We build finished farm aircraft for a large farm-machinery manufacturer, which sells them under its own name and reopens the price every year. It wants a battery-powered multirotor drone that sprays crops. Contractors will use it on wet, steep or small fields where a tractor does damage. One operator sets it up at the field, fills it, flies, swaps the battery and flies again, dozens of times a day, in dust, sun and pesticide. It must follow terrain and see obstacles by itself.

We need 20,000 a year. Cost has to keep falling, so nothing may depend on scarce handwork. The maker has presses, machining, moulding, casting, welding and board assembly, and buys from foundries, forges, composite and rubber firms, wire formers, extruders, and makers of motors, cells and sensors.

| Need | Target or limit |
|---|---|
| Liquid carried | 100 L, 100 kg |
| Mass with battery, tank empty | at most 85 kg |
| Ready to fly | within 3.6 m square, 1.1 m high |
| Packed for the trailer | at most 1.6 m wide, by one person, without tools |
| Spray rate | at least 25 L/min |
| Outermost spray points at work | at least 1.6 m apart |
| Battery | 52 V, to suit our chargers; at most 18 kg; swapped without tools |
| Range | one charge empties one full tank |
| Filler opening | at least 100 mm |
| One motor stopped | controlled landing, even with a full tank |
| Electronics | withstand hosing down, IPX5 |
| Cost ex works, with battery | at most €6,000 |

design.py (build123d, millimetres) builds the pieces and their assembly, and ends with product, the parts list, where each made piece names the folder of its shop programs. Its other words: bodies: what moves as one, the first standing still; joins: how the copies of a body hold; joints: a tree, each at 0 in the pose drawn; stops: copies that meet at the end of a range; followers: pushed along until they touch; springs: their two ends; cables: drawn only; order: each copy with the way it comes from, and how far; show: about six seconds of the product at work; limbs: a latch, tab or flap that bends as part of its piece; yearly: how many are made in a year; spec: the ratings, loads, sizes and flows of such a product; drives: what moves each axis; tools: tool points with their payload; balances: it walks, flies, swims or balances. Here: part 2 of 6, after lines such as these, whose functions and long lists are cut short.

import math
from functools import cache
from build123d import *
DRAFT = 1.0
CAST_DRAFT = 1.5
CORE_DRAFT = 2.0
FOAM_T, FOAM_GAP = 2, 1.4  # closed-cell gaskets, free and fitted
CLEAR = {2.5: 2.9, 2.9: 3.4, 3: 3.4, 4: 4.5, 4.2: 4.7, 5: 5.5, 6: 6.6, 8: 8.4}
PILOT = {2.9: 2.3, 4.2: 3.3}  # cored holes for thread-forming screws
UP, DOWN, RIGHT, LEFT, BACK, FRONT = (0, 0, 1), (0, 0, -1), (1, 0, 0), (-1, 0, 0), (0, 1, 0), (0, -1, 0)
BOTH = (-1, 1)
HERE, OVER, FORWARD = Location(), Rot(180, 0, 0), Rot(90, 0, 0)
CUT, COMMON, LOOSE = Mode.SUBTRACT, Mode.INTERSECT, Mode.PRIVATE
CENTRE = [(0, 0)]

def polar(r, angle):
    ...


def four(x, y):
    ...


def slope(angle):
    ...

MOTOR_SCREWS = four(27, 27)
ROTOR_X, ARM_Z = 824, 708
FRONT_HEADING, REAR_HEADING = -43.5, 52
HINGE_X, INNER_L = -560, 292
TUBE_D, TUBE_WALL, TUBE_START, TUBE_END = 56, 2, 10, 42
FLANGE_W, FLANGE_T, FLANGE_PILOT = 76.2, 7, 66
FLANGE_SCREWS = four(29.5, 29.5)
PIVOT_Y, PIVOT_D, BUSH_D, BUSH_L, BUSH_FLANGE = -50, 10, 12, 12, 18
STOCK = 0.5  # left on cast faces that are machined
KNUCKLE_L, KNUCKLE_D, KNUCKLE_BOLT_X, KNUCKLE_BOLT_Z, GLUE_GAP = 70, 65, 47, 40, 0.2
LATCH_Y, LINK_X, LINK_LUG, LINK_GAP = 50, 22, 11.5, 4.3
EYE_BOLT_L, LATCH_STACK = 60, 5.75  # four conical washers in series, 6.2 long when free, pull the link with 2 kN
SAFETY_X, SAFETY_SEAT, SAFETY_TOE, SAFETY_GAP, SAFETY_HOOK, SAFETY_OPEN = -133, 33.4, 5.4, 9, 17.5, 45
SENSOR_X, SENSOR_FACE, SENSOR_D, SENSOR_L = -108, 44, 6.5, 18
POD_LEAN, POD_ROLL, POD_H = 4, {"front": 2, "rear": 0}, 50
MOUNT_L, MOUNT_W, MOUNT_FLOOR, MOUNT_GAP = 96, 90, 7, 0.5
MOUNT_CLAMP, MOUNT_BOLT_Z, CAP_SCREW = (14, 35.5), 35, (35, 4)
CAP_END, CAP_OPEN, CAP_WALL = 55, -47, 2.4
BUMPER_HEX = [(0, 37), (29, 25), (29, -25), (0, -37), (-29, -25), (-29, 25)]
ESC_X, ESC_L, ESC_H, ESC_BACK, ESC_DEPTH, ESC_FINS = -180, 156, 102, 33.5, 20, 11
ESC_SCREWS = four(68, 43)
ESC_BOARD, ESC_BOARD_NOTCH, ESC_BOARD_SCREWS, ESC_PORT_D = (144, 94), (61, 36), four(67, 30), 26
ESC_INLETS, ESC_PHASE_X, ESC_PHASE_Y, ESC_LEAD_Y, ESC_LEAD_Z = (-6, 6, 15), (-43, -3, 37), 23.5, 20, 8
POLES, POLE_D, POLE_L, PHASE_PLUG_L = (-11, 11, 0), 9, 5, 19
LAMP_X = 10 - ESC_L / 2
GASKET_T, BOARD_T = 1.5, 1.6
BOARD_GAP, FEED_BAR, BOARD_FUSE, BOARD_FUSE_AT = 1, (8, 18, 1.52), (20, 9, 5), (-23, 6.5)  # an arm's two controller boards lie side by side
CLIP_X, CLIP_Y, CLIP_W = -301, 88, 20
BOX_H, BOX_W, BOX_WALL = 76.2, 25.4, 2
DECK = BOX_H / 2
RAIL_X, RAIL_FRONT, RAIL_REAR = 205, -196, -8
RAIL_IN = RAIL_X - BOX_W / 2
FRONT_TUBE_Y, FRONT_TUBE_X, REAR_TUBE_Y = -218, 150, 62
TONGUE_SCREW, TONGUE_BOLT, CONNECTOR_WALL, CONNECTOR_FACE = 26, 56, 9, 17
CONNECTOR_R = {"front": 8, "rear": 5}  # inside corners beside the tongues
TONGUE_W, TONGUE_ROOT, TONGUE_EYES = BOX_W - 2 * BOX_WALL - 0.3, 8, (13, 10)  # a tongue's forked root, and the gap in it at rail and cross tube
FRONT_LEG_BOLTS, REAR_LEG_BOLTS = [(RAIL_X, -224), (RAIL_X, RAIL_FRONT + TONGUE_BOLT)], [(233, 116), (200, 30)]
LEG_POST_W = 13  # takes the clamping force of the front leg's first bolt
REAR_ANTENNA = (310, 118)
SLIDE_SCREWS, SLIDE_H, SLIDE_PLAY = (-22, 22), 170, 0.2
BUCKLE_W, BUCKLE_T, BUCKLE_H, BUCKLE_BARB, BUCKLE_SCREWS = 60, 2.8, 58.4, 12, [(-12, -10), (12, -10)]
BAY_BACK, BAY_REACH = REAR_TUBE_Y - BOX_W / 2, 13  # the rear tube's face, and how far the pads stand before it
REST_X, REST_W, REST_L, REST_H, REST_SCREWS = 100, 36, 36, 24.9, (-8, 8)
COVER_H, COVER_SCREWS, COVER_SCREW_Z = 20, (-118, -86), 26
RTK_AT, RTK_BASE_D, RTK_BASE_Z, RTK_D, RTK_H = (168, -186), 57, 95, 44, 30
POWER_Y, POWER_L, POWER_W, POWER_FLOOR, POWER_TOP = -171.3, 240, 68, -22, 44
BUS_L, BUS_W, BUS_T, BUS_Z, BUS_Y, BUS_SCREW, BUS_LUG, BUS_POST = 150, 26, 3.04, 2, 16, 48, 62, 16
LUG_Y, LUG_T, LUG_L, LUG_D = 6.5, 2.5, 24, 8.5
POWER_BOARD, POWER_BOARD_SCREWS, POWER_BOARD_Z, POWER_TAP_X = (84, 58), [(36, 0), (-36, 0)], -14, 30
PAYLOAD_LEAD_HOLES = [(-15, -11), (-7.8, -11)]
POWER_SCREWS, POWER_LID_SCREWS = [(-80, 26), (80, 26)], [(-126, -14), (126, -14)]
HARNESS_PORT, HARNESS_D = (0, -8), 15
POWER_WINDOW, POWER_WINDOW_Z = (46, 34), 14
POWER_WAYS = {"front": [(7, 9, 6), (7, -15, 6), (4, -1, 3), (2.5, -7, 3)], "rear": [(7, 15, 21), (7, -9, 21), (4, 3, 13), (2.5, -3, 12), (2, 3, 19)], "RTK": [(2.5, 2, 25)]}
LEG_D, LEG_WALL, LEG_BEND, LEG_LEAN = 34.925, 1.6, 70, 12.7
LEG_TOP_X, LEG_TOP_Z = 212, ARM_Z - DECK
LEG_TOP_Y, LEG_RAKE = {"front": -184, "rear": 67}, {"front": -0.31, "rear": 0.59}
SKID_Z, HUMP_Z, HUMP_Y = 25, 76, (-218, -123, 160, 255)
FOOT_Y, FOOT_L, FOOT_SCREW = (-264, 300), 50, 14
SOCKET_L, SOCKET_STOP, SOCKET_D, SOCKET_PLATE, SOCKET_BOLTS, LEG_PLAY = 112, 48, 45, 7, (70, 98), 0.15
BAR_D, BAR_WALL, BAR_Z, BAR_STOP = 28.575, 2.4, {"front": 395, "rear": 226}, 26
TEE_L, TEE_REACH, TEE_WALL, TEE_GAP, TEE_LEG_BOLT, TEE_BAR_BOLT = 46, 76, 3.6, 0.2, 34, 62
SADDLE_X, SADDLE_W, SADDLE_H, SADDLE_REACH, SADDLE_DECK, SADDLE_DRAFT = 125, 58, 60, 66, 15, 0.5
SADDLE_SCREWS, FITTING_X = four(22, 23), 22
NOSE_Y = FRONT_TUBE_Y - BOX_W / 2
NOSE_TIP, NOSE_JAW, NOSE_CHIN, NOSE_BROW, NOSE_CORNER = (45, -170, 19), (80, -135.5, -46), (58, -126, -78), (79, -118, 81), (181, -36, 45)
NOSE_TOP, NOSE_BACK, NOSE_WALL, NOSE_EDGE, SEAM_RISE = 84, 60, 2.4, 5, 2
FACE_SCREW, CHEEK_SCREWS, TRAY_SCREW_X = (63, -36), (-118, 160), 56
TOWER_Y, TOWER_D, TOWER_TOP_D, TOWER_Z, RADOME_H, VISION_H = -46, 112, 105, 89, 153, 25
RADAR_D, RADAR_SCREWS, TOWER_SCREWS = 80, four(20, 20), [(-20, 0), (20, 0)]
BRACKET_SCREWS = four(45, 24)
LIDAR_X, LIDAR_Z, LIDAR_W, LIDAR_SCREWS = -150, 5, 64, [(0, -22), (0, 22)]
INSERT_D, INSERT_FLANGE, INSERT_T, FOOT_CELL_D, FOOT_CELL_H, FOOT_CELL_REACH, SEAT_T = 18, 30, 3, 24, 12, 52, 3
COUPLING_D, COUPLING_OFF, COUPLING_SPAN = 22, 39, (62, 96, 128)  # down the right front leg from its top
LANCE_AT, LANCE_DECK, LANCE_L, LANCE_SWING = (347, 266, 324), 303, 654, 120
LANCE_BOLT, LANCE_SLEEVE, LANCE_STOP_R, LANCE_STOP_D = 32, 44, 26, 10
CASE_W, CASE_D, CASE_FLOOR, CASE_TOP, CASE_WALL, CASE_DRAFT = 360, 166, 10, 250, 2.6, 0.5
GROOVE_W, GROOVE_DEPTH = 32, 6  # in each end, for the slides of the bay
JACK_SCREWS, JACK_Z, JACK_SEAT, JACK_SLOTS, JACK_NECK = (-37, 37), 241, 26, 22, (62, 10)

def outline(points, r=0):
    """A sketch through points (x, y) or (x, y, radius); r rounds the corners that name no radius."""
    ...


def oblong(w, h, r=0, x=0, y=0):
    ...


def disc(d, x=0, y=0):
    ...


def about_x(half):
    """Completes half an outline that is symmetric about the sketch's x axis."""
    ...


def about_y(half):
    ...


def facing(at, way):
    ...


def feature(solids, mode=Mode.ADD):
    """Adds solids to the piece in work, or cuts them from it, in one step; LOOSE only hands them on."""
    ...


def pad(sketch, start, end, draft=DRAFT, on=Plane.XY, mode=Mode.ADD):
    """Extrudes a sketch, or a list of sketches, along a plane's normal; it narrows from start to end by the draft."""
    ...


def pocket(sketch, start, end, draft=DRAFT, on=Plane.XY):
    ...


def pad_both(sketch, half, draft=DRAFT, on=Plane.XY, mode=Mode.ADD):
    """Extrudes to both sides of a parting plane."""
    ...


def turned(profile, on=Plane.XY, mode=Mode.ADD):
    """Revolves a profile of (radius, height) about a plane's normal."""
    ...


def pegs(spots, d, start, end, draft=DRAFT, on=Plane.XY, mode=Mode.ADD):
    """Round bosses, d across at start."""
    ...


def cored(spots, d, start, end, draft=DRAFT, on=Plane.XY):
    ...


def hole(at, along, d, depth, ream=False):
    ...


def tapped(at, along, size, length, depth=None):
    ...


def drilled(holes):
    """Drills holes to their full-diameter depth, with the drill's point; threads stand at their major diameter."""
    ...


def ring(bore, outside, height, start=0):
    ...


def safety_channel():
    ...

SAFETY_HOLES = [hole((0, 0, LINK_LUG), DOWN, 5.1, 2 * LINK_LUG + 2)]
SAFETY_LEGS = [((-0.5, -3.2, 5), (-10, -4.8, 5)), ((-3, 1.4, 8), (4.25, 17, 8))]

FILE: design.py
@cache
def safety_catch_casting():
    """Hooks over the lever's tail. The hook's face is square to the line from its pivot, so the lever can't push it open; shutting, the lever swings it aside by its ramp."""
    heel = polar(10, 180 - SAFETY_OPEN + math.degrees(math.asin(SAFETY_TOE / 10)))
    with BuildPart() as part:
        pad_both(outline([(5.5, -SAFETY_TOE), (6.5, 14, 1.5), polar(SAFETY_HOOK + 0.5, 51), polar(SAFETY_HOOK + 0.5, 30), polar(SAFETY_HOOK + 2.5, 31), (8, 24, 1), (3.5, 24, 1), (-2, 9, 6), heel,
                          (-2.5, -5, 4)]), LINK_LUG)
        feature(safety_channel(), CUT)
    return part.part


def make_safety_catch():
    with BuildPart() as part:
        add(safety_catch_casting())
        drilled(SAFETY_HOLES)
    return part.part


def make_catch_spring():
    with BuildPart() as part:
        add(ring(5.8, 7.4, 4.2, LINK_GAP + 0.1))
        for start, tip in SAFETY_LEGS:
            leg = Vector(tip) - Vector(start)
            pad(disc(0.8), 0, leg.length, 0, facing(start, leg))
    return part.part


def make_latch_washers():
    return ring(5.3, 11, LATCH_STACK)


def make_latch_sensor():
    return ring(0, SENSOR_D, SENSOR_L)


def make_eye_bolt():
    with BuildPart() as part:
        pad(disc(12), -4, 4, 0)
        pad(disc(5), 0, -EYE_BOLT_L, 0, Plane.YZ)
        pocket(disc(5.05), -4, 4, 0)
    return part.part


def make_hinge_bush():
    with BuildPart() as part:
        turned([(PIVOT_D / 2, 1), (BUSH_FLANGE / 2, 1), (BUSH_FLANGE / 2, 0), (BUSH_D / 2, 0), (BUSH_D / 2, 1 - BUSH_L), (PIVOT_D / 2, 1 - BUSH_L)])
    return part.part


def arm_tube(roll):
    """The hole for the mount's cross bolt sets the rotors' place and their roll."""
    with BuildPart() as part:
        with BuildSketch(Plane.YZ.offset(HINGE_X + TUBE_START)):
            Circle(TUBE_D / 2)
            Circle(TUBE_D / 2 - TUBE_WALL, mode=CUT)
        extrude(amount=TUBE_END - HINGE_X - TUBE_START)
        drilled([hole((HINGE_X + KNUCKLE_BOLT_X, 0, TUBE_D / 2), DOWN, 5.2, TUBE_D), hole((ESC_X, -TUBE_D / 2, 0), BACK, ESC_PORT_D, 10), cross_hole((0, 0, 0), (0, *polar(1, 90 + roll)), TUBE_D, 5.1)])
    return part.part


def make_arm_tube():
    return arm_tube(POD_ROLL["rear"])


def make_left_arm_tube():
    return arm_tube(POD_ROLL["front"])


def make_right_arm_tube():
    return arm_tube(-POD_ROLL["front"])


POD = Rot(0, -POD_LEAN, 0)
PLATFORM = Plane(POD * Pos(0, 0, POD_H))
MOUNT_POSTS = [PLATFORM.from_local_coords(p) for p in MOTOR_SCREWS]
MOUNT_HOLES = [*(tapped(p, -PLATFORM.z_dir, 6, 22, 24) for p in MOUNT_POSTS), hole((0, 0, MOUNT_BOLT_Z), DOWN, 5.1, 9),
               *(h for s in BOTH for h in (hole((MOUNT_CLAMP[0], s * MOUNT_CLAMP[1], MOUNT_GAP), UP, CLEAR[5], MOUNT_FLOOR), tapped((-MOUNT_CLAMP[0], s * MOUNT_CLAMP[1], MOUNT_GAP), UP, 5, 12, 13.5),
                                           tapped((CAP_SCREW[0], s * MOUNT_W / 2, CAP_SCREW[1]), (0, -s, 0), 3, 9)))]


@cache
def motor_mount_casting():
    """One half; the two are alike and squeeze the tube between them."""
    with BuildPart() as part:
        pad(oblong(MOUNT_L, MOUNT_W, 7), MOUNT_GAP, POD_H + 4)
        room = pad(oblong(MOUNT_L - 6.4, MOUNT_W - 6.4, 4), POD_H + 4, MOUNT_FLOOR, 1.3, mode=LOOSE)
        feature(room - pad(disc(TUBE_D + 6), -60, 60, 0, Plane.YZ, LOOSE), CUT)
        posts = [(p.X + 0.3, p.Y) for p in MOUNT_POSTS]
        pegs(posts, 14.6, MOUNT_FLOOR - 1, POD_H + 4)
        pegs(CENTRE, 13, TUBE_D / 2, MOUNT_BOLT_Z, 3)
        cored(CENTRE, 4.6, MOUNT_BOLT_Z, TUBE_D / 2 - 1, CORE_DRAFT)
        pegs([(-MOUNT_CLAMP[0], s * (MOUNT_CLAMP[1] + 0.5)) for s in BOTH], 12, MOUNT_FLOOR - 1, 10, 3)
        cored([(-MOUNT_CLAMP[0], s * MOUNT_CLAMP[1]) for s in BOTH], 4, 0, 10, CORE_DRAFT)
        split(bisect_by=PLATFORM, keep=Keep.BOTTOM)
        pocket(disc(TUBE_D), -60, 60, 0, Plane.YZ)
        cored([(x + 1, y) for x, y in posts], 9, 0, 34, DRAFT)
        cored(posts, 4.2, POD_H + 3, POD_H - 13, CORE_DRAFT)
    return part.part


def make_motor_mount():
    with BuildPart() as part:
        add(motor_mount_casting())
        drilled(MOUNT_HOLES)
    return part.part


CAP_DRAFT = 0.6
CAP_HOLES = [(POD.inverse() * Pos(s * CAP_SCREW[0], 0, s * CAP_SCREW[1])).position for s in BOTH]


def cap_side(x):
    """How far the end cap's outside stands from the middle."""
    return MOUNT_W / 2 + CAP_WALL + (42 - x) * slope(CAP_DRAFT)


def cap_room():
    inside = CAP_END - CAP_WALL
    return outline(about_x([(inside, cap_side(inside) - 8, 2), (inside - 5.6, cap_side(inside - 5.6) - CAP_WALL, 2), (CAP_OPEN - 1, cap_side(CAP_OPEN - 1) - CAP_WALL)]))


def cap_height():
    return pad(oblong(130, 2 * POD_H - 0.4), CAP_OPEN, CAP_END, CAP_DRAFT, Plane.YZ, LOOSE)


def make_end_cap():
    with BuildPart() as part:
        pad(outline(about_x([(CAP_END, cap_side(CAP_END) - 7, 4), (CAP_END - 7, cap_side(CAP_END - 7), 4), (CAP_OPEN + 3, cap_side(CAP_OPEN + 3)), (CAP_OPEN + 2.6, cap_side(CAP_OPEN) + 3),
                             (CAP_OPEN, cap_side(CAP_OPEN) + 3.1)])), -POD_H, POD_H, 0)
        pocket(cap_room(), -POD_H, POD_H, 0)
        feature(cap_height(), COMMON)
        pad(outline([(y * 1.16, z * 1.13) for y, z in BUMPER_HEX], 8), CAP_END, CAP_END + 1.2, 45, Plane.YZ)
        pocket(outline(BUMPER_HEX, 5), CAP_END - CAP_WALL, CAP_END + 2, 3, Plane.YZ)
        for side in BOTH:
            cored([(p.X, p.Z) for p in CAP_HOLES], 3.6, side * 52, side * 44, on=Plane.XZ)
    return part.part


def make_end_bumper():
    with BuildPart() as part:
        pad(outline([(y * 1.09, z * 1.08) for y, z in BUMPER_HEX], 6), 0, -1.5, 3)
        pad(outline(BUMPER_HEX, 5), 0, 6, 3)
        chamfer(part.edges().group_by(Axis.Z)[-1], 2)
        pocket(outline([(y * 0.85, z * 0.87) for y, z in BUMPER_HEX], 4), -1.5, 2, 5)
    return part.part


def make_side_bumper():
    with BuildPart() as part:
        pad(outline(about_x([(-13, 24), (-5, 34), (7, 34), (12, 24)]), 4), 0, 6, 20)
        cored(CENTRE, 6.6, 6, 2)
        cored(CENTRE, CLEAR[3], 2, 0)
    return part.part


def clamp_room():
    r, half = TUBE_D / 2, ESC_L / 2
    return turned(about_x([(r + 4, half - 9), (r, half - 1), (r, half + 60), (0, half + 60)]), Plane.YZ, LOOSE)


def make_controller_clamp():
    """Lies on the tube; z points away from the controller."""
    r, half = TUBE_D / 2, ESC_L / 2
    with BuildPart() as part:
        turned(about_x([(r + 6.6, half - 8), (r + 2.6, half), (r + 2.6, half + 23), (0, half + 23)]), Plane.YZ)
        pad(oblong(ESC_L + 44, ESC_H), 1, 40, mode=COMMON)
        pad(oblong(ESC_L - 4, ESC_H, 8), 1, 4.5, 2)
        pad([oblong(2.2, 19, 0, x, s * 40.5) for x in (-56, -28, 0, 28, 56) for s in BOTH], 4, 14)
        feature(clamp_room(), CUT)
        pocket([outline([(-44, s * 5), (44, s * 5), (30, s * 21), (-30, s * 21)], 3) for s in BOTH], 38, 20, 2)
        cored(ESC_SCREWS, CLEAR[4] + 0.1, 4.5, 1)
    return part.part


def make_controller_base():
    """Saddle on the tube and floor of the controller; z points toward the tube's centre."""
    with BuildPart() as part:
        pad(oblong(ESC_L, ESC_H, 9), -ESC_BACK, -1)
        pocket(oblong(ESC_L - 5.2, ESC_H - 5.2, 6.4), -1, 2.6 - ESC_BACK)
        pad([oblong(2.4, ESC_H - 4, 0, x) for x in (-40, 40)], 2 - ESC_BACK, -12, 0.6)
        pocket(disc(TUBE_D), -90, 90, 0, Plane.YZ)
        cored(ESC_SCREWS, CLEAR[4] + 0.1, 3 - ESC_BACK, -ESC_BACK)
        cored(CENTRE, ESC_PORT_D, 3 - ESC_BACK, -ESC_BACK)
    return part.part


def controller_room(inset):
    x, y = ESC_L / 2 - inset, ESC_H / 2 - inset
    return [(sx * a, sy * b, 2.5) for sx, sy in ((1, 1), (-1, 1), (-1, -1), (1, -1)) for a, b in [(x, 37.5), (62.5, 37.5), (62.5, y)][::sx * sy]]


def make_controller_gasket():
    with BuildPart() as part:
        pad(oblong(ESC_L, ESC_H, 9), 0, GASKET_T, 0)
        pocket([outline(controller_room(3.2)), *(disc(CLEAR[4], *p) for p in ESC_SCREWS)], 0, GASKET_T, 0)
    return part.part


ESC_FLOOR = ESC_DEPTH - 2.6
HOUSING_HOLES = [*(tapped((x, y, 0), UP, 4, 9) for x, y in ESC_SCREWS), *(tapped((x, y, ESC_FLOOR - 1), UP, 3, 7.5) for x, y in ESC_BOARD_SCREWS),
                 *(hole((ESC_L / 2, s * ESC_LEAD_Y + y, ESC_LEAD_Z), LEFT, POLE_D, 4) for s in BOTH for y in POLES)]


@cache
def controller_housing_casting():
    with BuildPart() as part:
        pad(oblong(ESC_L, ESC_H, 9), 0, ESC_DEPTH, CAST_DRAFT)
        pocket(outline(controller_room(2.6)), 0, ESC_FLOOR, CORE_DRAFT)
        pad([oblong(2.4, ESC_H - 10, 0, 10.5 * (k - ESC_FINS // 2)) for k in range(ESC_FINS)], ESC_DEPTH, ESC_DEPTH + 10, 2.5)
        pegs(ESC_BOARD_SCREWS, 8, ESC_DEPTH, ESC_DEPTH + 8, 3)
        pegs(ESC_BOARD_SCREWS, 7.5, ESC_FLOOR, ESC_FLOOR - 1, 3)
        pocket([oblong(20, 20, 3, x * 1.11, y * 1.17) for x, y in ESC_SCREWS], ESC_DEPTH, 14, 3)
        cored(ESC_SCREWS, 3.1, 0, 9, CORE_DRAFT)
        cored([(LAMP_X, 0)], 5, ESC_DEPTH, ESC_FLOOR, 3)
    return part.part


def make_controller_housing():
    with BuildPart() as part:
        add(controller_housing_casting())
        drilled(HOUSING_HOLES)
    return part.part


def bare_board(size, holes, d=3.2):
    with BuildPart() as part:
        with BuildSketch():
            Rectangle(*size)
            with Locations(*holes):
                Circle(d / 2, mode=CUT)
        extrude(amount=BOARD_T)
    return part.part


def make_controller_board():
    """Drives one motor. An arm's two boards share this outline, and their layouts are mirrored."""
    with BuildPart() as part:
        add(bare_board(ESC_BOARD, ESC_BOARD_SCREWS))
        pocket([oblong(40, 40, 1, *p) for p in four(*(v + 20 for v in ESC_BOARD_NOTCH))], 0, BOARD_T, 0)
        pocket(oblong(ESC_BOARD[0] + 2, 60, 0, 0, BOARD_GAP / 2 - 30), 0, BOARD_T, 0)
    return part.part


def keyed(w, h):
    """A plug's nose, which fits one way only."""
    return outline(about_y([(w / 2, -h / 2, 1), (w / 2 - 2, h / 2, 1)]))


def make_phase_socket():
    with BuildPart() as part:
        pad(oblong(35, 12, 3), 0, 10, 0)
        pad([disc(POLE_D - 0.1, x) for x in POLES], 0, -POLE_L, 0)
        pocket(keyed(32, 9), 10, 2, 0)
    return part.part


def make_phase_plug():
    with BuildPart() as part:
        pad(keyed(32, 9), 2, 10, 0)
        pad(oblong(35, 12, 3), 10, PHASE_PLUG_L, 0)
    return part.part


def block(w, d, h, r=0):
    with BuildPart() as part:
        pad(oblong(w, d, r), 0, h, 0)
    return part.part


def make_feed_bar():
    """Carries an arm's plus or minus lead to both controller boards."""
    return block(*FEED_BAR)


def make_board_fuse():
    return block(*BOARD_FUSE)


def make_thermal_pad():
    return block(120, 70, 1)


def make_arm_lamp():
    return block(14, 46, 7, 4)


def make_arm_clip():
    """Takes the folded rear arm."""
    r = TUBE_D / 2
    with BuildPart() as part:
        pad_both(disc(TUBE_D + 7.4), CLIP_W / 2)
        pad_both(outline(about_x([(CLIP_Y - r - 3.7, r + 3.7, r + 3), (CLIP_Y + 4, r + 3.7, 4), (CLIP_Y + 11, r + 2, 1), (CLIP_Y + 17.5, r + 9.5, 1.5), (CLIP_Y + 20.3, r + 7, 1.5), (CLIP_Y + 12, r - 3, 2),
                                  (CLIP_Y, r - 3)])), CLIP_W / 2)
        pad_both(oblong(44, 36, 0, CLIP_Y / 2), CLIP_W / 2)
        for side in BOTH:
            cored([(0, 0), (CLIP_Y, 0)], TUBE_D + 0.3, side * CLIP_W / 2, 0, 0.6)
            web = pad(oblong(44, 30, 1, CLIP_Y / 2), side * CLIP_W / 2, side * 1.5, mode=LOOSE)
            feature(web - pegs([(0, 0), (CLIP_Y, 0)], TUBE_D + 7.4, 0, side * CLIP_W, mode=LOOSE), CUT)
    return part.part


# ---------------------------------------------------------------- frame

HEADING = {"front": FRONT_HEADING, "rear": REAR_HEADING}


def arm_place(end, side=1):
    """The rotor axis on the arm's centre line, x outward."""
    return Pos(side * ROTOR_X, ROTOR_X * (1 if end == "rear" else -1), ARM_Z) * Rot(0, 0, HEADING[end] if side > 0 else 180 - HEADING[end])


def connector_place(end):
    return arm_place(end) * Pos(HINGE_X - INNER_L, 0, 0)


def in_connector(end, x, y):
    p = (connector_place(end).inverse() * Pos(x, y, ARM_Z)).position
    return p.X, p.Y


TONGUES = {"front": [((RAIL_X, RAIL_FRONT), 90), ((FRONT_TUBE_X, FRONT_TUBE_Y), 180)], "rear": [((RAIL_X, RAIL_REAR), 270), ((RAIL_IN, REAR_TUBE_Y), 180)]}
FRONT_PORT, FRONT_PORT_D, FRONT_PORT_L = (170, RAIL_FRONT), 25, 12


def tongue_planes(end):
    return [Plane(Pos(*in_connector(end, *at)) * Rot(0, 0, way - HEADING[end])) for at, way in TONGUES[end]]


def connector_plan(end, inset=0, face=0, r=0, face_r=0):
    """Between the arm's face, its two flanks and the faces that the two tubes stand on."""
    origin, (ux, uy), half = connector_place(end).position, polar(1, HEADING[end]), FLANGE_W / 2 - inset
    x, y, hand = (FRONT_TUBE_X + inset, RAIL_FRONT - inset, 1) if end == "front" else (RAIL_IN + inset, RAIL_REAR + inset, -1)
    v = hand * half
    on_rail, on_cross = ((y - origin.Y - v * ux) / uy, v), ((x - origin.X - v * uy) / ux, -v)
    flank = [(-face, v, face_r), on_rail] if on_rail[0] < -face - 6 else [(-face, (y - origin.Y + face * uy) / ux, face_r)]
    return outline([*flank, in_connector(end, x, y), on_cross, (-face, -v, face_r)], r)


def connector_holes(end):
    bolts = [in_connector(end, *p) for p in (FRONT_LEG_BOLTS[:1] if end == "front" else REAR_LEG_BOLTS)]
    bolts += [tuple(p.from_local_coords((TONGUE_BOLT, 0)))[:2] for p in tongue_planes(end)]
    screws = [(*tuple(p.from_local_coords((TONGUE_SCREW, 0)))[:2], DECK - BOX_WALL - 0.1) for p in tongue_planes(end)]
    screws += [(*in_connector(end, *REAR_ANTENNA), DECK)] if end == "rear" else []
    port = [hole((*in_connector(end, *FRONT_PORT), 0), (*polar(1, -90 - HEADING[end]), 0), FRONT_PORT_D, FRONT_PORT_L)] if end == "front" else []
    return [*(tapped((0, y, z), LEFT, 6, 11, 13) for y, z in FLANGE_SCREWS), *(hole((x, y, s * DECK), (0, 0, -s), CLEAR[6], DECK + 1) for x, y in bolts for s in BOTH),
            *(tapped((x, y, s * z), (0, 0, -s), 8, 18) for x, y, z in screws for s in BOTH), *port]


def connector_cores(end):
    """The slide in the arm's face; in front it is slotted, and leaves a post round the leg's bolt."""
    pilot, = pegs(CENTRE, FLANGE_PILOT, 0, -CONNECTOR_FACE - 1.5, CORE_DRAFT, Plane.YZ, LOOSE)
    if end == "front":
        post = outline(about_x([(LEG_POST_W / 2, LEG_POST_W / 2, 5), (-LEG_POST_W, LEG_POST_W / 2 + 0.7)]))
        pilot -= pad(Pos(in_connector(end, *FRONT_LEG_BOLTS[0])) * post, -DECK, DECK, 0, mode=LOOSE)
    return [pilot, *pegs([*FLANGE_SCREWS, *four(32.5, 20.5), *four(20.5, 32.5)], 4.7, 0, -13, CORE_DRAFT, Plane.YZ, LOOSE)]


@cache
def connector_casting(end):
    """Each tongue forks at its root into two webs, which lead the tube's bending to the corners of the box."""
    high = DECK - BOX_WALL - 0.1
    posts = [in_connector(end, *p) for p in ([*REAR_LEG_BOLTS, REAR_ANTENNA] if end == "rear" else FRONT_LEG_BOLTS[:1])]
    fork = outline(about_x([(-3, TONGUE_W / 2), (TONGUE_ROOT, TONGUE_W / 2), (TONGUE_SCREW, 6.5)]))
    with BuildPart() as part:
        pad(connector_plan(end), 0, DECK)
        pad(outline(about_y([(FLANGE_W / 2, 0), (FLANGE_W / 2 - DECK * slope(DRAFT), DECK)])), -2, 0, 0, Plane.YZ)
        pocket(connector_plan(end, CONNECTOR_WALL, CONNECTOR_FACE, CONNECTOR_R[end], 3), DECK, 0, CAST_DRAFT)
        if end == "rear":
            pegs(posts, 16, 0, DECK)
        cored(posts, 6.5, DECK, 0)
        for plane, eye in zip(tongue_planes(end), TONGUE_EYES):
            pad([oblong(TONGUE_BOLT + 3, 6.5, 0, TONGUE_BOLT / 2 - 1.5), fork, oblong(4, TONGUE_W, 1, TONGUE_BOLT)], 0, high, on=plane)
            pocket(outline(about_x([(0.5, eye / 2), (TONGUE_SCREW - 9, 3)]), 2), high, 0, CAST_DRAFT, plane)
            pegs([(TONGUE_SCREW, 0), (TONGUE_BOLT, 0)], 16, 0, high, on=plane)
            cored([(TONGUE_SCREW, 0), (TONGUE_BOLT, 0)], 6.5, high, 0, 0.55, plane)
        mirror(about=Plane.XY)
        feature(connector_cores(end), CUT)
    return part.part


def connector(end):
    with BuildPart() as part:
        add(connector_casting(end))
        drilled(connector_holes(end))
    return part.part


def make_front_connector():
    return connector("front")


def make_rear_connector():
    return connector("rear")


LID_OUTLINE = [(-1, -37, 3), (-1, 37, 3), (-98, 37, 3), (-98, -37, 3)]
LID_HOLES, LID_T = [(CLEAR[size], in_connector("rear", *p)) for size, p in ((6, REAR_LEG_BOLTS[0]), (8, REAR_ANTENNA))], 1.52


def make_connector_lid():
    with BuildPart() as part:
        pad(outline(LID_OUTLINE), 0, LID_T, 0)
        pocket([disc(d, *p) for d, p in LID_HOLES], 0, LID_T, 0)
    return part.part


def end_holes(half):
    return [hole((e * (half - x), 0, s * DECK), (0, 0, -s), CLEAR[size], 3) for e in BOTH for x, size in ((TONGUE_SCREW, 8), (TONGUE_BOLT, 6)) for s in BOTH]


def wall_hole(x, side, z, d=PILOT[4.2]):
    return hole((x, side * BOX_W / 2, z), (0, -side, 0), d, 3)


def box_tube(half, height, holes):
    with BuildPart() as part:
        with BuildSketch(Plane.YZ):
            Rectangle(BOX_W, height)
            Rectangle(BOX_W - 2 * BOX_WALL, height - 2 * BOX_WALL, mode=CUT)
        extrude(amount=half, both=True)
        drilled(holes)
    return part.part


PLUG_Y, PLUG_SIZE = 19, (72, 20)
BAY_Y, BAY_Z = POWER_Y + PLUG_Y + JACK_SLOTS + CASE_D / 2, DECK + REST_H - CASE_TOP  # the battery's place in flight
RAIL_HALF, RAIL_MID = (RAIL_REAR - RAIL_FRONT) / 2, (RAIL_REAR + RAIL_FRONT) / 2
RAIL_HOLES = [*end_holes(RAIL_HALF), *(wall_hole(BAY_Y - RAIL_MID, 1, z) for z in SLIDE_SCREWS), *(wall_hole(y - RAIL_MID, -1, s * COVER_SCREW_Z) for y in COVER_SCREWS for s in BOTH)]
FRONT_TUBE_HOLES = [*end_holes(FRONT_TUBE_X), *(wall_hole(x, -1, z) for x, z in BRACKET_SCREWS), *(wall_hole(x, 1, z) for x, z in POWER_SCREWS),
                    *(wall_hole(HARNESS_PORT[0], s, HARNESS_PORT[1], HARNESS_D) for s in BOTH), *(hole((s * TRAY_SCREW_X, 0, -DECK), UP, PILOT[4.2], 3) for s in BOTH)]
REAR_TUBE_HOLES = [*end_holes(RAIL_IN), *(wall_hole(x, -1, DECK + z) for x, z in BUCKLE_SCREWS), *(hole((s * REST_X + x, 0, DECK), DOWN, PILOT[4.2], 3) for s in BOTH for x in REST_SCREWS)]


def make_side_rail():
    return box_tube(RAIL_HALF, BOX_H, RAIL_HOLES)


def make_front_tube():
    return box_tube(FRONT_TUBE_X, BOX_H, FRONT_TUBE_HOLES)


def make_rear_tube():
    return box_tube(RAIL_IN, BOX_H, REAR_TUBE_HOLES)


def make_battery_slide():
    """A ribbed wedge that fills the groove in the battery's end, so that the plug's blades carry no load."""
    top, low = DECK - 1, DECK - 1 - SLIDE_H
    half = lambda z: GROOVE_W / 2 - SLIDE_PLAY + 0.2 - (z - BAY_Z - CASE_FLOOR) * slope(CASE_DRAFT)
    high = lambda z: RAIL_IN - case_end(z - BAY_Z) + GROOVE_DEPTH - SLIDE_PLAY
    with BuildPart() as part:
        pad(outline(about_y([(half(low), low, 3), (half(top - 6), top - 6), (half(top) - 2, top, 2)])), 0, high(low) + 1)
        split(bisect_by=facing((0, 0, high(0)), (0, slope(CASE_DRAFT), 1)), keep=Keep.BOTTOM)
        split(bisect_by=facing((0, top - 12, high(top - 12)), (0, slope(20), 1)), keep=Keep.BOTTOM)
        for s in BOTH:
            split(bisect_by=facing((s * (half(0) - 2), 0, high(0)), (s, 2 * slope(CASE_DRAFT), 1)), keep=Keep.BOTTOM)
        pocket([oblong(2 * half(z) - 6.4, 38.5, 4, 0, z) for z in (top - 22.5 - 41.7 * k for k in range(4))], high(low) + 1, 2.5)
        cored([(0, z) for z in SLIDE_SCREWS], CLEAR[4.2], 2.5, 0)
    return part.part


BUCKLE_HOLES = [hole((x, -BUCKLE_T, z), BACK, CLEAR[4], BUCKLE_T + 1) for x, z in BUCKLE_SCREWS]


@cache
def battery_buckle_moulding():
    """The battery pushes the leaf aside on its way down, and the barb catches 7 mm of its lid; a thumb frees it."""
    t, high, barb, foot = BUCKLE_T, BUCKLE_H, -BUCKLE_BARB, BUCKLE_SCREWS[0][1] - 16
    with BuildPart() as part:
        pad_both(outline([(-t, foot), (0, foot), (0, high + t), (barb + 5.5, high + t, 1.5), (barb + 14.4, high + 17.6), (barb + 12, high + 19), (barb, high + 1.4), (barb, high), (-t, high, 0.8)]),
                 BUCKLE_W / 2, 0.6, Plane.YZ)
    return part.part


def make_battery_buckle():
    with BuildPart() as part:
        add(battery_buckle_moulding())
        drilled(BUCKLE_HOLES)
    return part.part


def make_battery_pad():
    """Stands on the rear tube; the rim of the battery's lid lies on its front wall."""
    y = REST_L / 2 - BOX_W / 2 - BAY_REACH
    with BuildPart() as part:
        pad(oblong(REST_W, REST_L, 5, 0, y), REST_H, 0)
        pocket(oblong(REST_W - 6, REST_L - 6.6, 2, 0, y + 0.3), REST_H, 3)
        cored([*((x, 0) for x in REST_SCREWS), (0, -BOX_W / 2 - 4)], CLEAR[4.2], 3, 0)
    return part.part


COVER_X = RAIL_X + BOX_W / 2


def cover_plan(t):
    return outline([(186 + t, -155 - t), (186 + t, 70 - t / 2), (203, 90 - 1.4 * t), (264 - 1.4 * t, 42), (COVER_X + 2.4 - t, -13 + t / 3), (COVER_X + 2.4 - t, -217 + t), (137 + t, -217 + t), (137 + t, -155 - t)], 5 - t)


@cache
def make_side_cover_right():
    """Covers the rear arm's cables and carries an RTK antenna."""
    top, r = DECK + COVER_H, RTK_BASE_D / 2
    with BuildPart() as part:
        pad(cover_plan(0), DECK, top)
        turned([(0, top - 1), (r, top - 1), (r - 1, RTK_BASE_Z, 4), (0, RTK_BASE_Z)], Plane((*RTK_AT, 0)))
        pocket(cover_plan(2.4), DECK, top - 2.4)
        turned([(0, top - 4), (r - 2.3, top - 4), (r - 3.4, RTK_BASE_Z - 2.4, 2), (4.3, RTK_BASE_Z - 2.4), (4.2, RTK_BASE_Z + 1), (0, RTK_BASE_Z + 1)], Plane((*RTK_AT, 0)), CUT)
        pad(oblong(2.4, 60, 0, COVER_X + 1.2, RAIL_MID), DECK, COVER_SCREW_Z - 8, 0.6)
        cored([(y, COVER_SCREW_Z) for y in COVER_SCREWS], CLEAR[4.2] + 0.1, COVER_X + 4, COVER_X - 1, on=Plane.YZ)
    return part.part


def mirrored(piece, plane=Plane.YZ):
    with BuildPart() as part:
        add(mirror(piece, plane, mode=LOOSE))
    return part.part


def make_side_cover_left():
    return mirrored(make_side_cover_right())


def make_rtk_antenna():
    with BuildPart() as part:
        turned([(0, -13), (4, -13), (4, 0), (RTK_D / 2, 0), (RTK_D / 2 - 1, RTK_H, 3), (0, RTK_H)])
    return part.part


def make_rod_antenna():
    with BuildPart() as part:
        turned([(0, 12), (4, 12), (4, 0), (6, 0), (6, -30), (4.6, -34), (4.4, -119, 3), (0, -119)])
    return part.part


def make_power_board():
    with BuildPart() as part:
        add(bare_board(POWER_BOARD, POWER_BOARD_SCREWS))
        cored(PAYLOAD_LEAD_HOLES, 2.7, 0, BOARD_T, 0)
    return part.part

def make_power_housing():
    with BuildPart() as part:
        pad(oblong(POWER_L, POWER_W, 6), POWER_TOP, POWER_FLOOR, 0.6)
        pad([oblong(14, 8.6, 3, x - math.copysign(2.6, x), y) for x, y in POWER_LID_SCREWS], POWER_TOP, POWER_TOP - 4.4)
        pegs(POWER_LID_SCREWS, 6.4, POWER_TOP - 4, POWER_TOP - 9)
        pocket(oblong(POWER_L - 5, POWER_W - 5, 3.5), POWER_TOP, POWER_FLOOR + 2.5, 0.6)
        pegs(four(BUS_SCREW, BUS_Y), 9, POWER_FLOOR + 2, BUS_Z)
        pegs(POWER_BOARD_SCREWS, 6.4, POWER_FLOOR + 2, POWER_BOARD_Z)
        cored(four(BUS_SCREW, BUS_Y), PILOT[4.2] + 0.1, BUS_Z, POWER_FLOOR + 2.5, 0.5)
        cored(POWER_BOARD_SCREWS, PILOT[2.9], POWER_BOARD_Z, POWER_FLOOR + 1.8, 0.5)
        cored(POWER_LID_SCREWS, PILOT[2.9], POWER_TOP, POWER_TOP - 9, 0.5)
        feature([core for cores in power_housing_cores() for core in cores], CUT)
    return part.part


def power_housing_cores():
    """The cable windows in both ends, and the holes toward the front tube."""
    ends = [[pad(oblong(*POWER_WINDOW, 6, 0, POWER_WINDOW_Z), s * (POWER_L / 2 + 1), s * (POWER_L / 2 - 3.2), 3, Plane.YZ, LOOSE)] for s in BOTH]
    return [*ends, [*pegs(POWER_SCREWS, CLEAR[4.2] + 0.1, POWER_W / 2 + 1, POWER_W / 2 - 3.2, on=Plane.XZ, mode=LOOSE), *pegs([HARNESS_PORT], HARNESS_D, POWER_W / 2 + 1, POWER_W / 2 - 3.4, on=Plane.XZ, mode=LOOSE)]]


def make_power_grommet():
    """Fills a window and grips each lead; the knife slits by which the leads are laid in are left out"""
    window = lambda by: oblong(*(v + 2 * by for v in POWER_WINDOW), 6 + by, 0, POWER_WINDOW_Z)
    with BuildPart() as part:
        pad(window(0.1), -1.3, 1.3, 0)
        for side in BOTH:
            pad(window(1.2), side * 1.3, side * 2.8, 20)
            pocket(window(-1.6), side * 2.8, side * 1.2, 20)
        pocket([disc(d, y, z) for ways in POWER_WAYS.values() for d, y, z in ways], -3, 3, 0)
    return part.part


POWER_GASKET = [(*p, 6) for p in four(POWER_L / 2, POWER_W / 2)], [(x, PLUG_Y + y, 2) for x, y in four(PLUG_SIZE[0] / 2, PLUG_SIZE[1] / 2)]


def foam_gasket(outside, inside):
    with BuildPart() as part:
        pad(outline(outside), 0, FOAM_T, 0)
        pocket(outline(inside), 0, FOAM_T, 0)
    return part.part


def make_power_gasket():
    """Seals the cover on the housing's rim and on the plug's flange."""
    return foam_gasket(*POWER_GASKET)


GUIDE_AT, GUIDE_H = (55.2, 25), 24 - FOAM_GAP


def make_power_cover():
    """Its upright wall closes the back of the nose; two posts guide the battery's socket and carry its lugs."""
    with BuildPart() as part:
        pad(oblong(POWER_L + 22, POWER_W, 6), 0, 2.5, 2)
        pegs(POWER_LID_SCREWS, 7, 0, -FOAM_GAP)
        high = NOSE_TOP - POWER_TOP - FOAM_GAP - 2
        wall = pad(outline(about_y([(128, 2), (127, high - 19), (78, high)])), -10, 10, 0, Plane.XZ, LOOSE)
        feature(wall & pad(oblong(300, 3, 0, 0, -1), 2, high + 1, 0.6, mode=LOOSE))
        pad([oblong(26, 14, 3, s * GUIDE_AT[0], GUIDE_AT[1]) for s in BOTH], 2.5, GUIDE_H, 5)
        pocket([oblong(21.6, 9.6, 2.2, s * GUIDE_AT[0], GUIDE_AT[1]) for s in BOTH], 0, GUIDE_H - 2.4, 5)
        pocket(oblong(PLUG_SIZE[0] + 0.8, PLUG_SIZE[1] + 0.8, 2, 0, PLUG_Y), 2.5, 0)
        cored(POWER_LID_SCREWS, CLEAR[2.9], 2.5, -FOAM_GAP)
    return part.part


BUS_HOLES = [tapped((*p, BUS_T), DOWN, 5, BUS_T + 2) for p in four(BUS_LUG, LUG_Y)]


def make_bus_bar():
    with BuildPart() as part:
        pad(oblong(BUS_L, BUS_W, 3), 0, BUS_T, 0)
        pocket([disc(CLEAR[4.2], s * x) for s in BOTH for x in (BUS_SCREW, BUS_POST)], 0, BUS_T, 0)
        drilled(BUS_HOLES)
    return part.part


def make_battery_plug():
    """Blade connector; its two copper feet stand on the bus bars."""
    deck = POWER_TOP + 4 - BUS_Z - BUS_T
    with BuildPart() as part:
        pad([oblong(46, 16, 2, 0, s * BUS_Y) for s in BOTH], 0, 12, 0)
        pad(oblong(PLUG_SIZE[0], 52, 2, 0, 3), 12, 22, 0)
        pad(oblong(*PLUG_SIZE, 2, 0, PLUG_Y), 22, deck, 0)
        pad(oblong(PLUG_SIZE[0] + 8, PLUG_SIZE[1] + 6, 3, 0, PLUG_Y - 0.8), deck - 7, deck - 4, 0)
        pad([oblong(1.5, 14, 0, 5.5 * k - 30.25, PLUG_Y) for k in range(12)], deck, deck + 16, 0)
        drilled([tapped((x, y, 0), UP, 4, 8) for x, y in four(BUS_POST, BUS_Y)])
    return part.part


# ---------------------------------------------------------------- landing gear


def leg_way(end):
    return Vector(slope(LEG_LEAN), LEG_RAKE[end], -1).normalized()


def leg_point(end, z):
    return Vector(LEG_TOP_X, LEG_TOP_Y[end], LEG_TOP_Z) + leg_way(end) * ((z - LEG_TOP_Z) / leg_way(end).Z)


HOOP_NORMAL = Vector(1, 0, slope(LEG_LEAN)).normalized()
HOOP = Plane(origin=(leg_point("front", SKID_Z).X, 0, SKID_Z), x_dir=BACK, z_dir=HOOP_NORMAL)


def leg_plane(end, z):
    """On the right leg's axis: z up along the leg, x square to the hoop."""
    return Plane(origin=leg_point(end, z), x_dir=HOOP_NORMAL, z_dir=-leg_way(end))


def tee_plane(end):
    """Where a crossbar meets the right leg: x along the bar, the leg in the xy plane."""
    return Plane(origin=leg_point(end, BAR_Z[end]), x_dir=LEFT, z_dir=leg_way(end).cross(Vector(LEFT)))


HUMP = (HUMP_Z - SKID_Z) / HOOP.y_dir.Z
HOOP_PATH = [tuple(HOOP.to_local_coords(p))[:2] for p in (leg_point("front", LEG_TOP_Z) + leg_way("front") * SOCKET_STOP, leg_point("front", SKID_Z))]
HOOP_PATH += [*zip(HUMP_Y, (0, HUMP, HUMP, 0)), *(tuple(HOOP.to_local_coords(p))[:2] for p in (leg_point("rear", SKID_Z), leg_point("rear", LEG_TOP_Z) + leg_way("rear") * SOCKET_STOP))]


def cross_hole(centre, way, across, d=4.2):
    return hole(Vector(centre) - Vector(way) * (across / 2), way, d, across + 1)


def hoop_holes():
    spots = [leg_point(end, LEG_TOP_Z) + leg_way(end) * s for end in LEG_RAKE for s in SOCKET_BOLTS]
    spots += [leg_point("rear", LANCE_DECK) + leg_way("rear") * LANCE_BOLT]
    tees = [Plane(HOOP.location.inverse() * tee_plane(end).location * tee_leg(end).location).offset(s * TEE_LEG_BOLT) for end in LEG_RAKE for s in BOTH]
    return [*(cross_hole(HOOP.to_local_coords(p), DOWN, LEG_D) for p in spots), *(cross_hole(p.origin, p.x_dir, LEG_D) for p in tees),
            *(hole((y + s * FOOT_SCREW, -LEG_D / 2, 0), BACK, PILOT[4.2], 3) for y in FOOT_Y for s in (-1, 0, 1))]  # the middle one drains the tube


@cache
def make_leg_hoop_right():
    with BuildPart() as part:
        with BuildLine() as path:
            FilletPolyline(*HOOP_PATH, radius=LEG_BEND)
        with BuildSketch(facing(HOOP_PATH[0], Vector(HOOP_PATH[1]) - Vector(HOOP_PATH[0]))):
            Circle(LEG_D / 2)
            Circle(LEG_D / 2 - LEG_WALL, mode=CUT)
        sweep(path=path.wire())
        drilled(hoop_holes())
    return part.part


def make_leg_hoop_left():
    return mirrored(make_leg_hoop_right())


def level(plane, drop=0):
    """The level plane through a leg plane's origin, in that plane's own coordinates."""
    return Plane(plane.location.inverse() * Pos(plane.origin - Vector(0, 0, drop)))


def sleeve_casting(plane, plate, length, stop):
    """A sleeve on a leg under a level plate; the die opens along the leg. plate: its corners on the right side. stop: where the tube ends, if it does."""
    bore, r = (LEG_D + LEG_PLAY) / 2 - 0.3, SOCKET_D / 2
    seen = lambda x, y: tuple(plane.to_local_coords(Vector(x, y, plane.origin.Z)))[:2]
    with BuildPart() as part:
        pad(outline([(*seen(x, y), radius) for x, y, radius in plate]), 60, -60, CAST_DRAFT)
        split(bisect_by=level(plane, SOCKET_PLATE))
        turned([(0, 20), (r, 20), (r - (length + 20) * slope(0.6), -length), (0, -length)])
        split(bisect_by=level(plane), keep=Keep.BOTTOM)
        if stop:
            turned([(0, 20), (bore + 1.6, 20), (bore, 6 - stop), (14.5, 4 - stop), (14.3, -stop - STOCK), (bore - 1, -stop - STOCK), (bore, -length), (0, -length)], mode=CUT)
        else:
            turned([(0, 20), (bore - 1.2, 20), (bore, -length), (0, -length)], mode=CUT)
    return part.part


SOCKET_PLATES = {"front": [(190, -238, 12), (220, -238, 12), (244, -186, 24), (220, -126, 12), (190, -126, 12), (183, -184, 24)],
                 "rear": [(222, 137, 12), (251, 125, 12), (243, 56, 24), (210, 10, 12), (184, 20, 10), (184, 78, 24)]}
LEG_BOLTS = {"front": FRONT_LEG_BOLTS, "rear": REAR_LEG_BOLTS}


@cache
def socket_casting(end):
    return sleeve_casting(leg_plane(end, LEG_TOP_Z), SOCKET_PLATES[end], SOCKET_L, SOCKET_STOP)


def socket_holes(end):
    plane = leg_plane(end, LEG_TOP_Z)
    return [*(hole(plane.to_local_coords(Vector(x, y, LEG_TOP_Z)), -level(plane).z_dir, CLEAR[6], SOCKET_PLATE + 1) for x, y in LEG_BOLTS[end]), *(cross_hole((0, 0, -s), LEFT, SOCKET_D) for s in SOCKET_BOLTS)]


def bored_sleeve(casting, length, stop, holes):
    r = (LEG_D + LEG_PLAY) / 2
    with BuildPart() as part:
        add(casting)
        turned([(0, -stop), (r, -stop), (r, 0.5 - length), (r + 0.5, -length), (0, -length)], mode=CUT)
        drilled(holes)
    return part.part


@cache
def make_front_socket_right():
    return bored_sleeve(socket_casting("front"), SOCKET_L, SOCKET_STOP, socket_holes("front"))


def make_front_socket_left():
    return mirrored(make_front_socket_right())


@cache
def make_rear_socket_right():
    return bored_sleeve(socket_casting("rear"), SOCKET_L, SOCKET_STOP, socket_holes("rear"))


def make_rear_socket_left():
    return mirrored(make_rear_socket_right())


def tee_leg(end):
    """The leg's axis in the tee, z down the leg."""
    return Plane(origin=(0, 0, 0), x_dir=UP, z_dir=tee_plane(end).to_local_coords(tee_plane(end).origin + leg_way(end)))


def tee_bolts(end):
    return [*(tuple(tee_leg(end).z_dir * (s * TEE_LEG_BOLT))[:2] for s in BOTH), (TEE_BAR_BOLT, 0)]


def tee_bores(end):
    return [pad(disc(LEG_D), -3 * TEE_L, 3 * TEE_L, 0, tee_leg(end), LOOSE), pad(disc(BAR_D + 0.06), 0, 2 * TEE_REACH, 0, Plane.YZ, LOOSE)]


@cache
def tee(end):
    """One half; three bolts draw the two halves onto leg and crossbar."""
    leg = tee_leg(end)
    turn = Rot(0, 0, math.degrees(math.atan2(leg.z_dir.Y, leg.z_dir.X)))
    ends = [tuple(leg.z_dir * (s * (TEE_L - 8)) + Vector(LEG_D / 2 + 2, 0))[:2] for s in BOTH]
    with BuildPart() as part:
        feature(pad(disc(LEG_D + 2 * TEE_WALL), -60, 60, 0, leg, LOOSE) & pad(turn * oblong(2 * TEE_L, 60), TEE_GAP, 30, mode=LOOSE))
        feature(pad(disc(BAR_D + 2 * TEE_WALL), 0, 90, 0, Plane.YZ, LOOSE) & pad(oblong(2 * TEE_REACH, 60), TEE_GAP, 30, mode=LOOSE))
        pad(outline([*ends, *((54, math.copysign(16, y)) for _, y in ends[::-1])]), TEE_GAP, 3.2, 3)
        feature(tee_bores(end), CUT)
        cored(tee_bolts(end), CLEAR[4], 22, 12)
    return part.part


def make_front_tee_shell():
    return tee("front")


def make_front_tee_back():
    return mirrored(tee("front"), Plane.XY)


def make_rear_tee_shell():
    return tee("rear")


def make_rear_tee_back():
    return mirrored(tee("rear"), Plane.XY)


def bar_half(end):
    return leg_point(end, BAR_Z[end]).X - BAR_STOP


def bar_holes(end):
    way = tee_plane(end).z_dir
    seat = Vector(DOWN if end == "front" else BACK)
    # the heads of the screws for spotlight and radar pass the near wall and bear on the far one
    fitting = [hole(Vector(s * FITTING_X, 0) + seat * (wall * BAR_D / 2), seat * -wall, d, 4) for wall, d in ((1, CLEAR[4]), (-1, 8)) for s in BOTH]
    saddles = [cross_hole((s * SADDLE_X, 0, 0), (0, *polar(1, SADDLE_DRAFT)), BAR_D) if end == "front" else cross_hole((s * SADDLE_X, 0, 0), UP, BAR_D, 6.2) for s in BOTH]
    return [*(cross_hole((s * (bar_half(end) + BAR_STOP - TEE_BAR_BOLT), 0, 0), way, BAR_D) for s in BOTH), *fitting, *saddles]


def round_tube(d, wall, start, end, holes):
    with BuildPart() as part:
        with BuildSketch(Plane.YZ.offset(start)):
            Circle(d / 2)
            Circle(d / 2 - wall, mode=CUT)
        extrude(amount=end - start)
        drilled(holes)
    return part.part


def make_front_crossbar():
    return round_tube(BAR_D, BAR_WALL, -bar_half("front"), bar_half("front"), bar_holes("front"))


def make_rear_crossbar():
    return round_tube(BAR_D, BAR_WALL, -bar_half("rear"), bar_half("rear"), bar_holes("rear"))


def make_foot():
    with BuildPart() as part:
        turned([(LEG_D / 2, -FOOT_L / 2), (SKID_Z, 1 - FOOT_L / 2, 3), (SKID_Z, FOOT_L / 2 - 1, 3), (LEG_D / 2, FOOT_L / 2)], Plane.YZ)
        split(bisect_by=Plane.XY.offset(3))
        cored([(s * FOOT_SCREW, 0) for s in BOTH], 9, SKID_Z + 1, LEG_D / 2 + 2.5)
        cored([(s * FOOT_SCREW, 0) for s in (-1, 0, 1)], CLEAR[4.2], SKID_Z + 0.5, LEG_D / 2 - 1)
    return part.part


def make_bar_clamp():
    with BuildPart() as part:
        pad(disc(BAR_D + 6), -SADDLE_W / 2 + 0.5, SADDLE_W / 2 - 0.5, 0, Plane.YZ)
        pad(oblong(SADDLE_W - 1, SADDLE_H), 0.5, 30, 2, mode=COMMON)
        pad(oblong(SADDLE_W, SADDLE_H, 7), 0.5, 4, 2)
        pad([oblong(2.4, SADDLE_H - 2, 0, x) for x in (-14, 0, 14)], 3.5, 12)
        pocket(disc(BAR_D), -40, 40, 0, Plane.YZ)
        cored(SADDLE_SCREWS, CLEAR[4.2], 4, 0.5)
        cored(CENTRE, CLEAR[4], BAR_D / 2 + 4, BAR_D / 2 - 1)
    return part.part


SADDLE_TILT = Rot(SADDLE_DRAFT, 0, 0) * FORWARD  # levels its drafted deck
SADDLE_SEAT = Plane(SADDLE_TILT.inverse() * Pos(0, FOOT_CELL_REACH, SADDLE_DECK))
SADDLE_HOLES = [hole(SADDLE_SEAT.origin, -SADDLE_SEAT.z_dir, CLEAR[6], 5), hole(SADDLE_SEAT.offset(-33).origin, SADDLE_SEAT.z_dir, 11, 6)]


@cache
def tank_saddle_moulding():
    """Clamped behind the front crossbar, with a cross bolt against turning; a load cell stands on its deck."""
    box = lambda t: oblong(SADDLE_W - 4 - 2 * t, 33 - 2 * t, 6 - t, 0, SADDLE_DECK - 16.5)
    with BuildPart() as part:
        pad(box(0), -0.5, -SADDLE_REACH, SADDLE_DRAFT)
        pocket(box(3.6), -SADDLE_REACH, -3.5, SADDLE_DRAFT)
        pad(oblong(SADDLE_W, SADDLE_H, 7), -0.5, -4.5)
        feature(pad(disc(BAR_D + 6), -40, 40, 0, Plane.YZ, LOOSE) & pad(oblong(SADDLE_W - 1, SADDLE_H), -0.5, -30, mode=LOOSE))
        pegs(SADDLE_SCREWS, 9, -3, -13)
        pocket(disc(BAR_D), -40, 40, 0, Plane.YZ)
        cored(SADDLE_SCREWS, PILOT[4.2] + 0.1, -0.5, -13, 0.5)
        cored(CENTRE, CLEAR[4], -BAR_D / 2 - 4, 1 - BAR_D / 2)
    return part.part


def make_tank_saddle():
    with BuildPart() as part:
        add(tank_saddle_moulding())
        drilled(SADDLE_HOLES)
    return part.part


def make_cell_seat():
    """Gives a load cell a flat on the rear crossbar."""
    with BuildPart() as part:
        pad(oblong(28, 20, 3), BAR_D / 2 + SEAT_T, BAR_D / 2 - 2.5)
        pocket(disc(BAR_D), -20, 20, 0, Plane.YZ)
        cored(CENTRE, CLEAR[6], BAR_D / 2 + SEAT_T, BAR_D / 2 - 2)
    return part.part


def make_foot_cell():
    with BuildPart() as part:
        turned([(3, 0), (FOOT_CELL_D / 2, 0), (FOOT_CELL_D / 2, FOOT_CELL_H - 1), (8, FOOT_CELL_H - 1), (8, FOOT_CELL_H), (3, FOOT_CELL_H), (3, FOOT_CELL_H + 10), (0, FOOT_CELL_H + 10), (0, 9.5), (3, 9.5)])
    return part.part


def make_coupling_clip():
    with BuildPart() as part:
        pad([disc(LEG_D + 5), disc(COUPLING_D + 5, -COUPLING_OFF), oblong(COUPLING_OFF, 8, 0, -COUPLING_OFF / 2)], 0, 12, 0)
        pocket([disc(LEG_D), disc(COUPLING_D, -COUPLING_OFF)], 0, 12, 0)
    return part.part


def make_coupling_socket():
    _, joint, end = COUPLING_SPAN
    with BuildPart() as part:
        turned([(0, -end), (COUPLING_D / 2, -end, 1), (COUPLING_D / 2, -joint), (8, -joint), (8, -joint - 10), (0, -joint - 10)])
    return part.part


def make_coupling_plug():
    start, joint, _ = COUPLING_SPAN
    with BuildPart() as part:
        turned([(0, -joint - 10), (8, -joint - 10), (8, -joint), (COUPLING_D / 2 + 1, -joint), (COUPLING_D / 2 + 1, 12 - joint), (9, 14 - joint), (6, -start), (0, -start)])
    return part.part


def make_spotlight():
    """Hangs by its stirrup under the front crossbar."""
    with BuildPart() as part:
        pad(oblong(66, 18, 3), 0, -9, 0)
        pad([oblong(6, 14, 0, s * 29) for s in BOTH], -9, -20, 0)
        pad(oblong(90, 46, 9, 0, -39), -22, 12, 0, Plane.XZ)
        pocket(oblong(78, 34, 5, 0, -39), 12, 9, 0, Plane.XZ)
        drilled([tapped((s * FITTING_X, 0, 0), DOWN, 4, 9) for s in BOTH])
    return part.part


def make_spotlight_lens():
    with BuildPart() as part:
        turned([(0, 0), (4.6, 0), (4.6, 3, 2.5), (0, 3)])
    return part.part


def make_rear_radar():
    with BuildPart() as part:
        pad(oblong(60, 14, 3), 0, 10, 0)
        pad(oblong(96, 70, 10, 0, -27), 10, 34, 4)
        drilled([tapped((s * FITTING_X, 0, 0), UP, 4, 9) for s in BOTH])
    return part.part


# ---------------------------------------------------------------- nose


def facet(a, b, c, inside=(0, -40, 0)):
    """The plane through three points, facing away from a point inside."""
    a, normal = Vector(a), (Vector(b) - Vector(a)).cross(Vector(c) - Vector(a))
    return facing(a, normal if normal.dot(a - Vector(inside)) > 0 else -normal)


def across(point):
    return (-point[0], *point[1:])


def faceted(planes, inset=0):
    """The solid behind a list of planes and their mirror images."""
    solid = Solid.make_box(1600, 1600, 1600, Plane((-800, -800, -800)))
    for plane in planes:
        for p in [plane, facing(across(tuple(plane.origin)), across(tuple(plane.z_dir)))][:1 + (abs(plane.z_dir.X) > 1e-6)]:
            solid = solid.split(p.offset(-inset), Keep.BOTTOM)
    return solid


SEAM = Plane(origin=(0, *NOSE_JAW[1:]), x_dir=RIGHT, z_dir=(0, -slope(SEAM_RISE), 1))
ROOF = facing((0, 0, NOSE_TOP), (0, -slope(1.5), 1))
CHEEK = facet(NOSE_TIP, NOSE_CORNER, (*NOSE_TIP[:2], 0))


def on_cheek(x, z):
    """The plane of a cheek's outside at that place, y up."""
    y = NOSE_TIP[1] - (abs(x) - NOSE_TIP[0]) * CHEEK.z_dir.X / CHEEK.z_dir.Y
    out = Vector(math.copysign(CHEEK.z_dir.X, x), CHEEK.z_dir.Y)
    return Plane(origin=(x, y, z), x_dir=Vector(UP).cross(out), z_dir=out)


@cache
def hood_body(inset):
    shoulder = facet(NOSE_BROW, NOSE_CORNER, Vector(NOSE_BROW) + Vector(0, 1, slope(1.5)))
    solid = faceted([facet(NOSE_TIP, NOSE_JAW, across(NOSE_TIP)), facet(NOSE_TIP, NOSE_BROW, across(NOSE_TIP)), CHEEK, facet(NOSE_TIP, NOSE_BROW, NOSE_CORNER).offset(-1), ROOF, shoulder.offset(-0.5),
                     facing((0, NOSE_BACK + 30, 0), BACK), facing((0, 0, -70), DOWN), facing((NOSE_CORNER[0] + 30, 0, 0), RIGHT)], inset)
    return solid.fillet(NOSE_EDGE - inset, solid.edges())


def hood_cuts():
    """What is open below and behind the hood: the seam, the arm connectors and the side covers."""
    flank = [tuple((connector_place("front") * Pos(u, -FLANGE_W / 2 - 1.5)).position - Vector(0, NOSE_Y))[:2] for u in (60, -50)]
    corner = pad(outline([*flank, (flank[1][0] - 4, 150), (flank[0][0], 150)]), -90, DECK + 1.2, 0, mode=LOOSE)
    wing = pad(outline([(177, -60), (177, -40), (174, 12), (136, 12), (133, 150), (260, 150), (260, -60)]), -90, 100, 0, mode=LOOSE)
    return [pad(oblong(600, 600), 0, -80, 0, SEAM, LOOSE), corner, corner.mirror(Plane.YZ), wing, wing.mirror(Plane.YZ)]


FACE_TAB_Y, CHEEK_SCREW_Z = -129, -32
LIDAR_SEAT = on_cheek(LIDAR_X, LIDAR_Z)
HOOD_HOLES = [*(hole(on_cheek(x, CHEEK_SCREW_Z).origin, -on_cheek(x, 0).z_dir, CLEAR[2.9], 3) for x in CHEEK_SCREWS),
              *(hole(LIDAR_SEAT.from_local_coords(p), -LIDAR_SEAT.z_dir, d, 3) for p, d in (*((p, CLEAR[3]) for p in LIDAR_SCREWS), ((0, 0), 12)))]


FACE_SCREWS = [(s * FACE_SCREW[0], FACE_SCREW[1]) for s in BOTH]


def hood_room():
    return hood_body(NOSE_WALL) - pegs(FACE_SCREWS, 11, 150, -FACE_TAB_Y, 2, Plane.XZ, LOOSE)


@cache
def hood_moulding():
    tower = Plane((0, TOWER_Y, 0))
    with BuildPart() as part:
        add(hood_body(0))
        turned([(0, NOSE_TOP - 4), (TOWER_D / 2 + 3, NOSE_TOP - 4), (TOWER_D / 2 + 0.4, TOWER_Z - 3.5), (TOWER_D / 2 + 0.3, TOWER_Z), (0, TOWER_Z)], tower)
        feature(hood_room(), CUT)
        split(bisect_by=facing((0, NOSE_BACK, 0), FRONT))
        feature(pegs(CENTRE, TOWER_D - 4, TOWER_Z, 70, 2, tower, LOOSE)[0].split(ROOF), CUT)
        cored(CENTRE, RADAR_D + 1.2, NOSE_TOP, 70, on=tower)
        for cut in hood_cuts():
            feature(cut, CUT)
        cored(FACE_SCREWS, 6.6, 150, 3 - FACE_TAB_Y, on=Plane.XZ)
        cored(FACE_SCREWS, CLEAR[2.9], 3 - FACE_TAB_Y, -FACE_TAB_Y, on=Plane.XZ)
    return part.part


def make_nose_hood():
    with BuildPart() as part:
        add(hood_moulding())
        drilled(HOOD_HOLES)
    return part.part


TRAY_HOLES = [*(hole(on_cheek(x, CHEEK_SCREW_Z).offset(-NOSE_WALL).origin, -on_cheek(x, 0).z_dir, PILOT[2.9], 6) for x in CHEEK_SCREWS),
              *(hole((s * FACE_SCREW[0], FACE_TAB_Y, FACE_SCREW[1]), BACK, PILOT[2.9], 6) for s in BOTH)]
TRAY_FLOOR = NOSE_CHIN[2]


@cache
def tray_body(inset):
    jaw, corner, middle = (*NOSE_JAW[:2], NOSE_JAW[2] - 3), (176, -41, -48), (0, -40, -55)
    leaning = facing(on_cheek(NOSE_JAW[0], NOSE_JAW[2]).origin, CHEEK.z_dir - Vector(0, 0, slope(2)))
    return faceted([facet(NOSE_JAW, NOSE_CHIN, across(NOSE_JAW), middle), leaning, facet(jaw, NOSE_CHIN, corner, middle), facet(corner, (84, 0, TRAY_FLOOR), (176, 0, -48), middle),
                    facing((0, 0, TRAY_FLOOR), DOWN), facing((176, 0, -44), (1, 0, -slope(2))), facing((0, BOX_W, -44), (0, 1, -slope(4))), SEAM.offset(2 * inset)], inset)
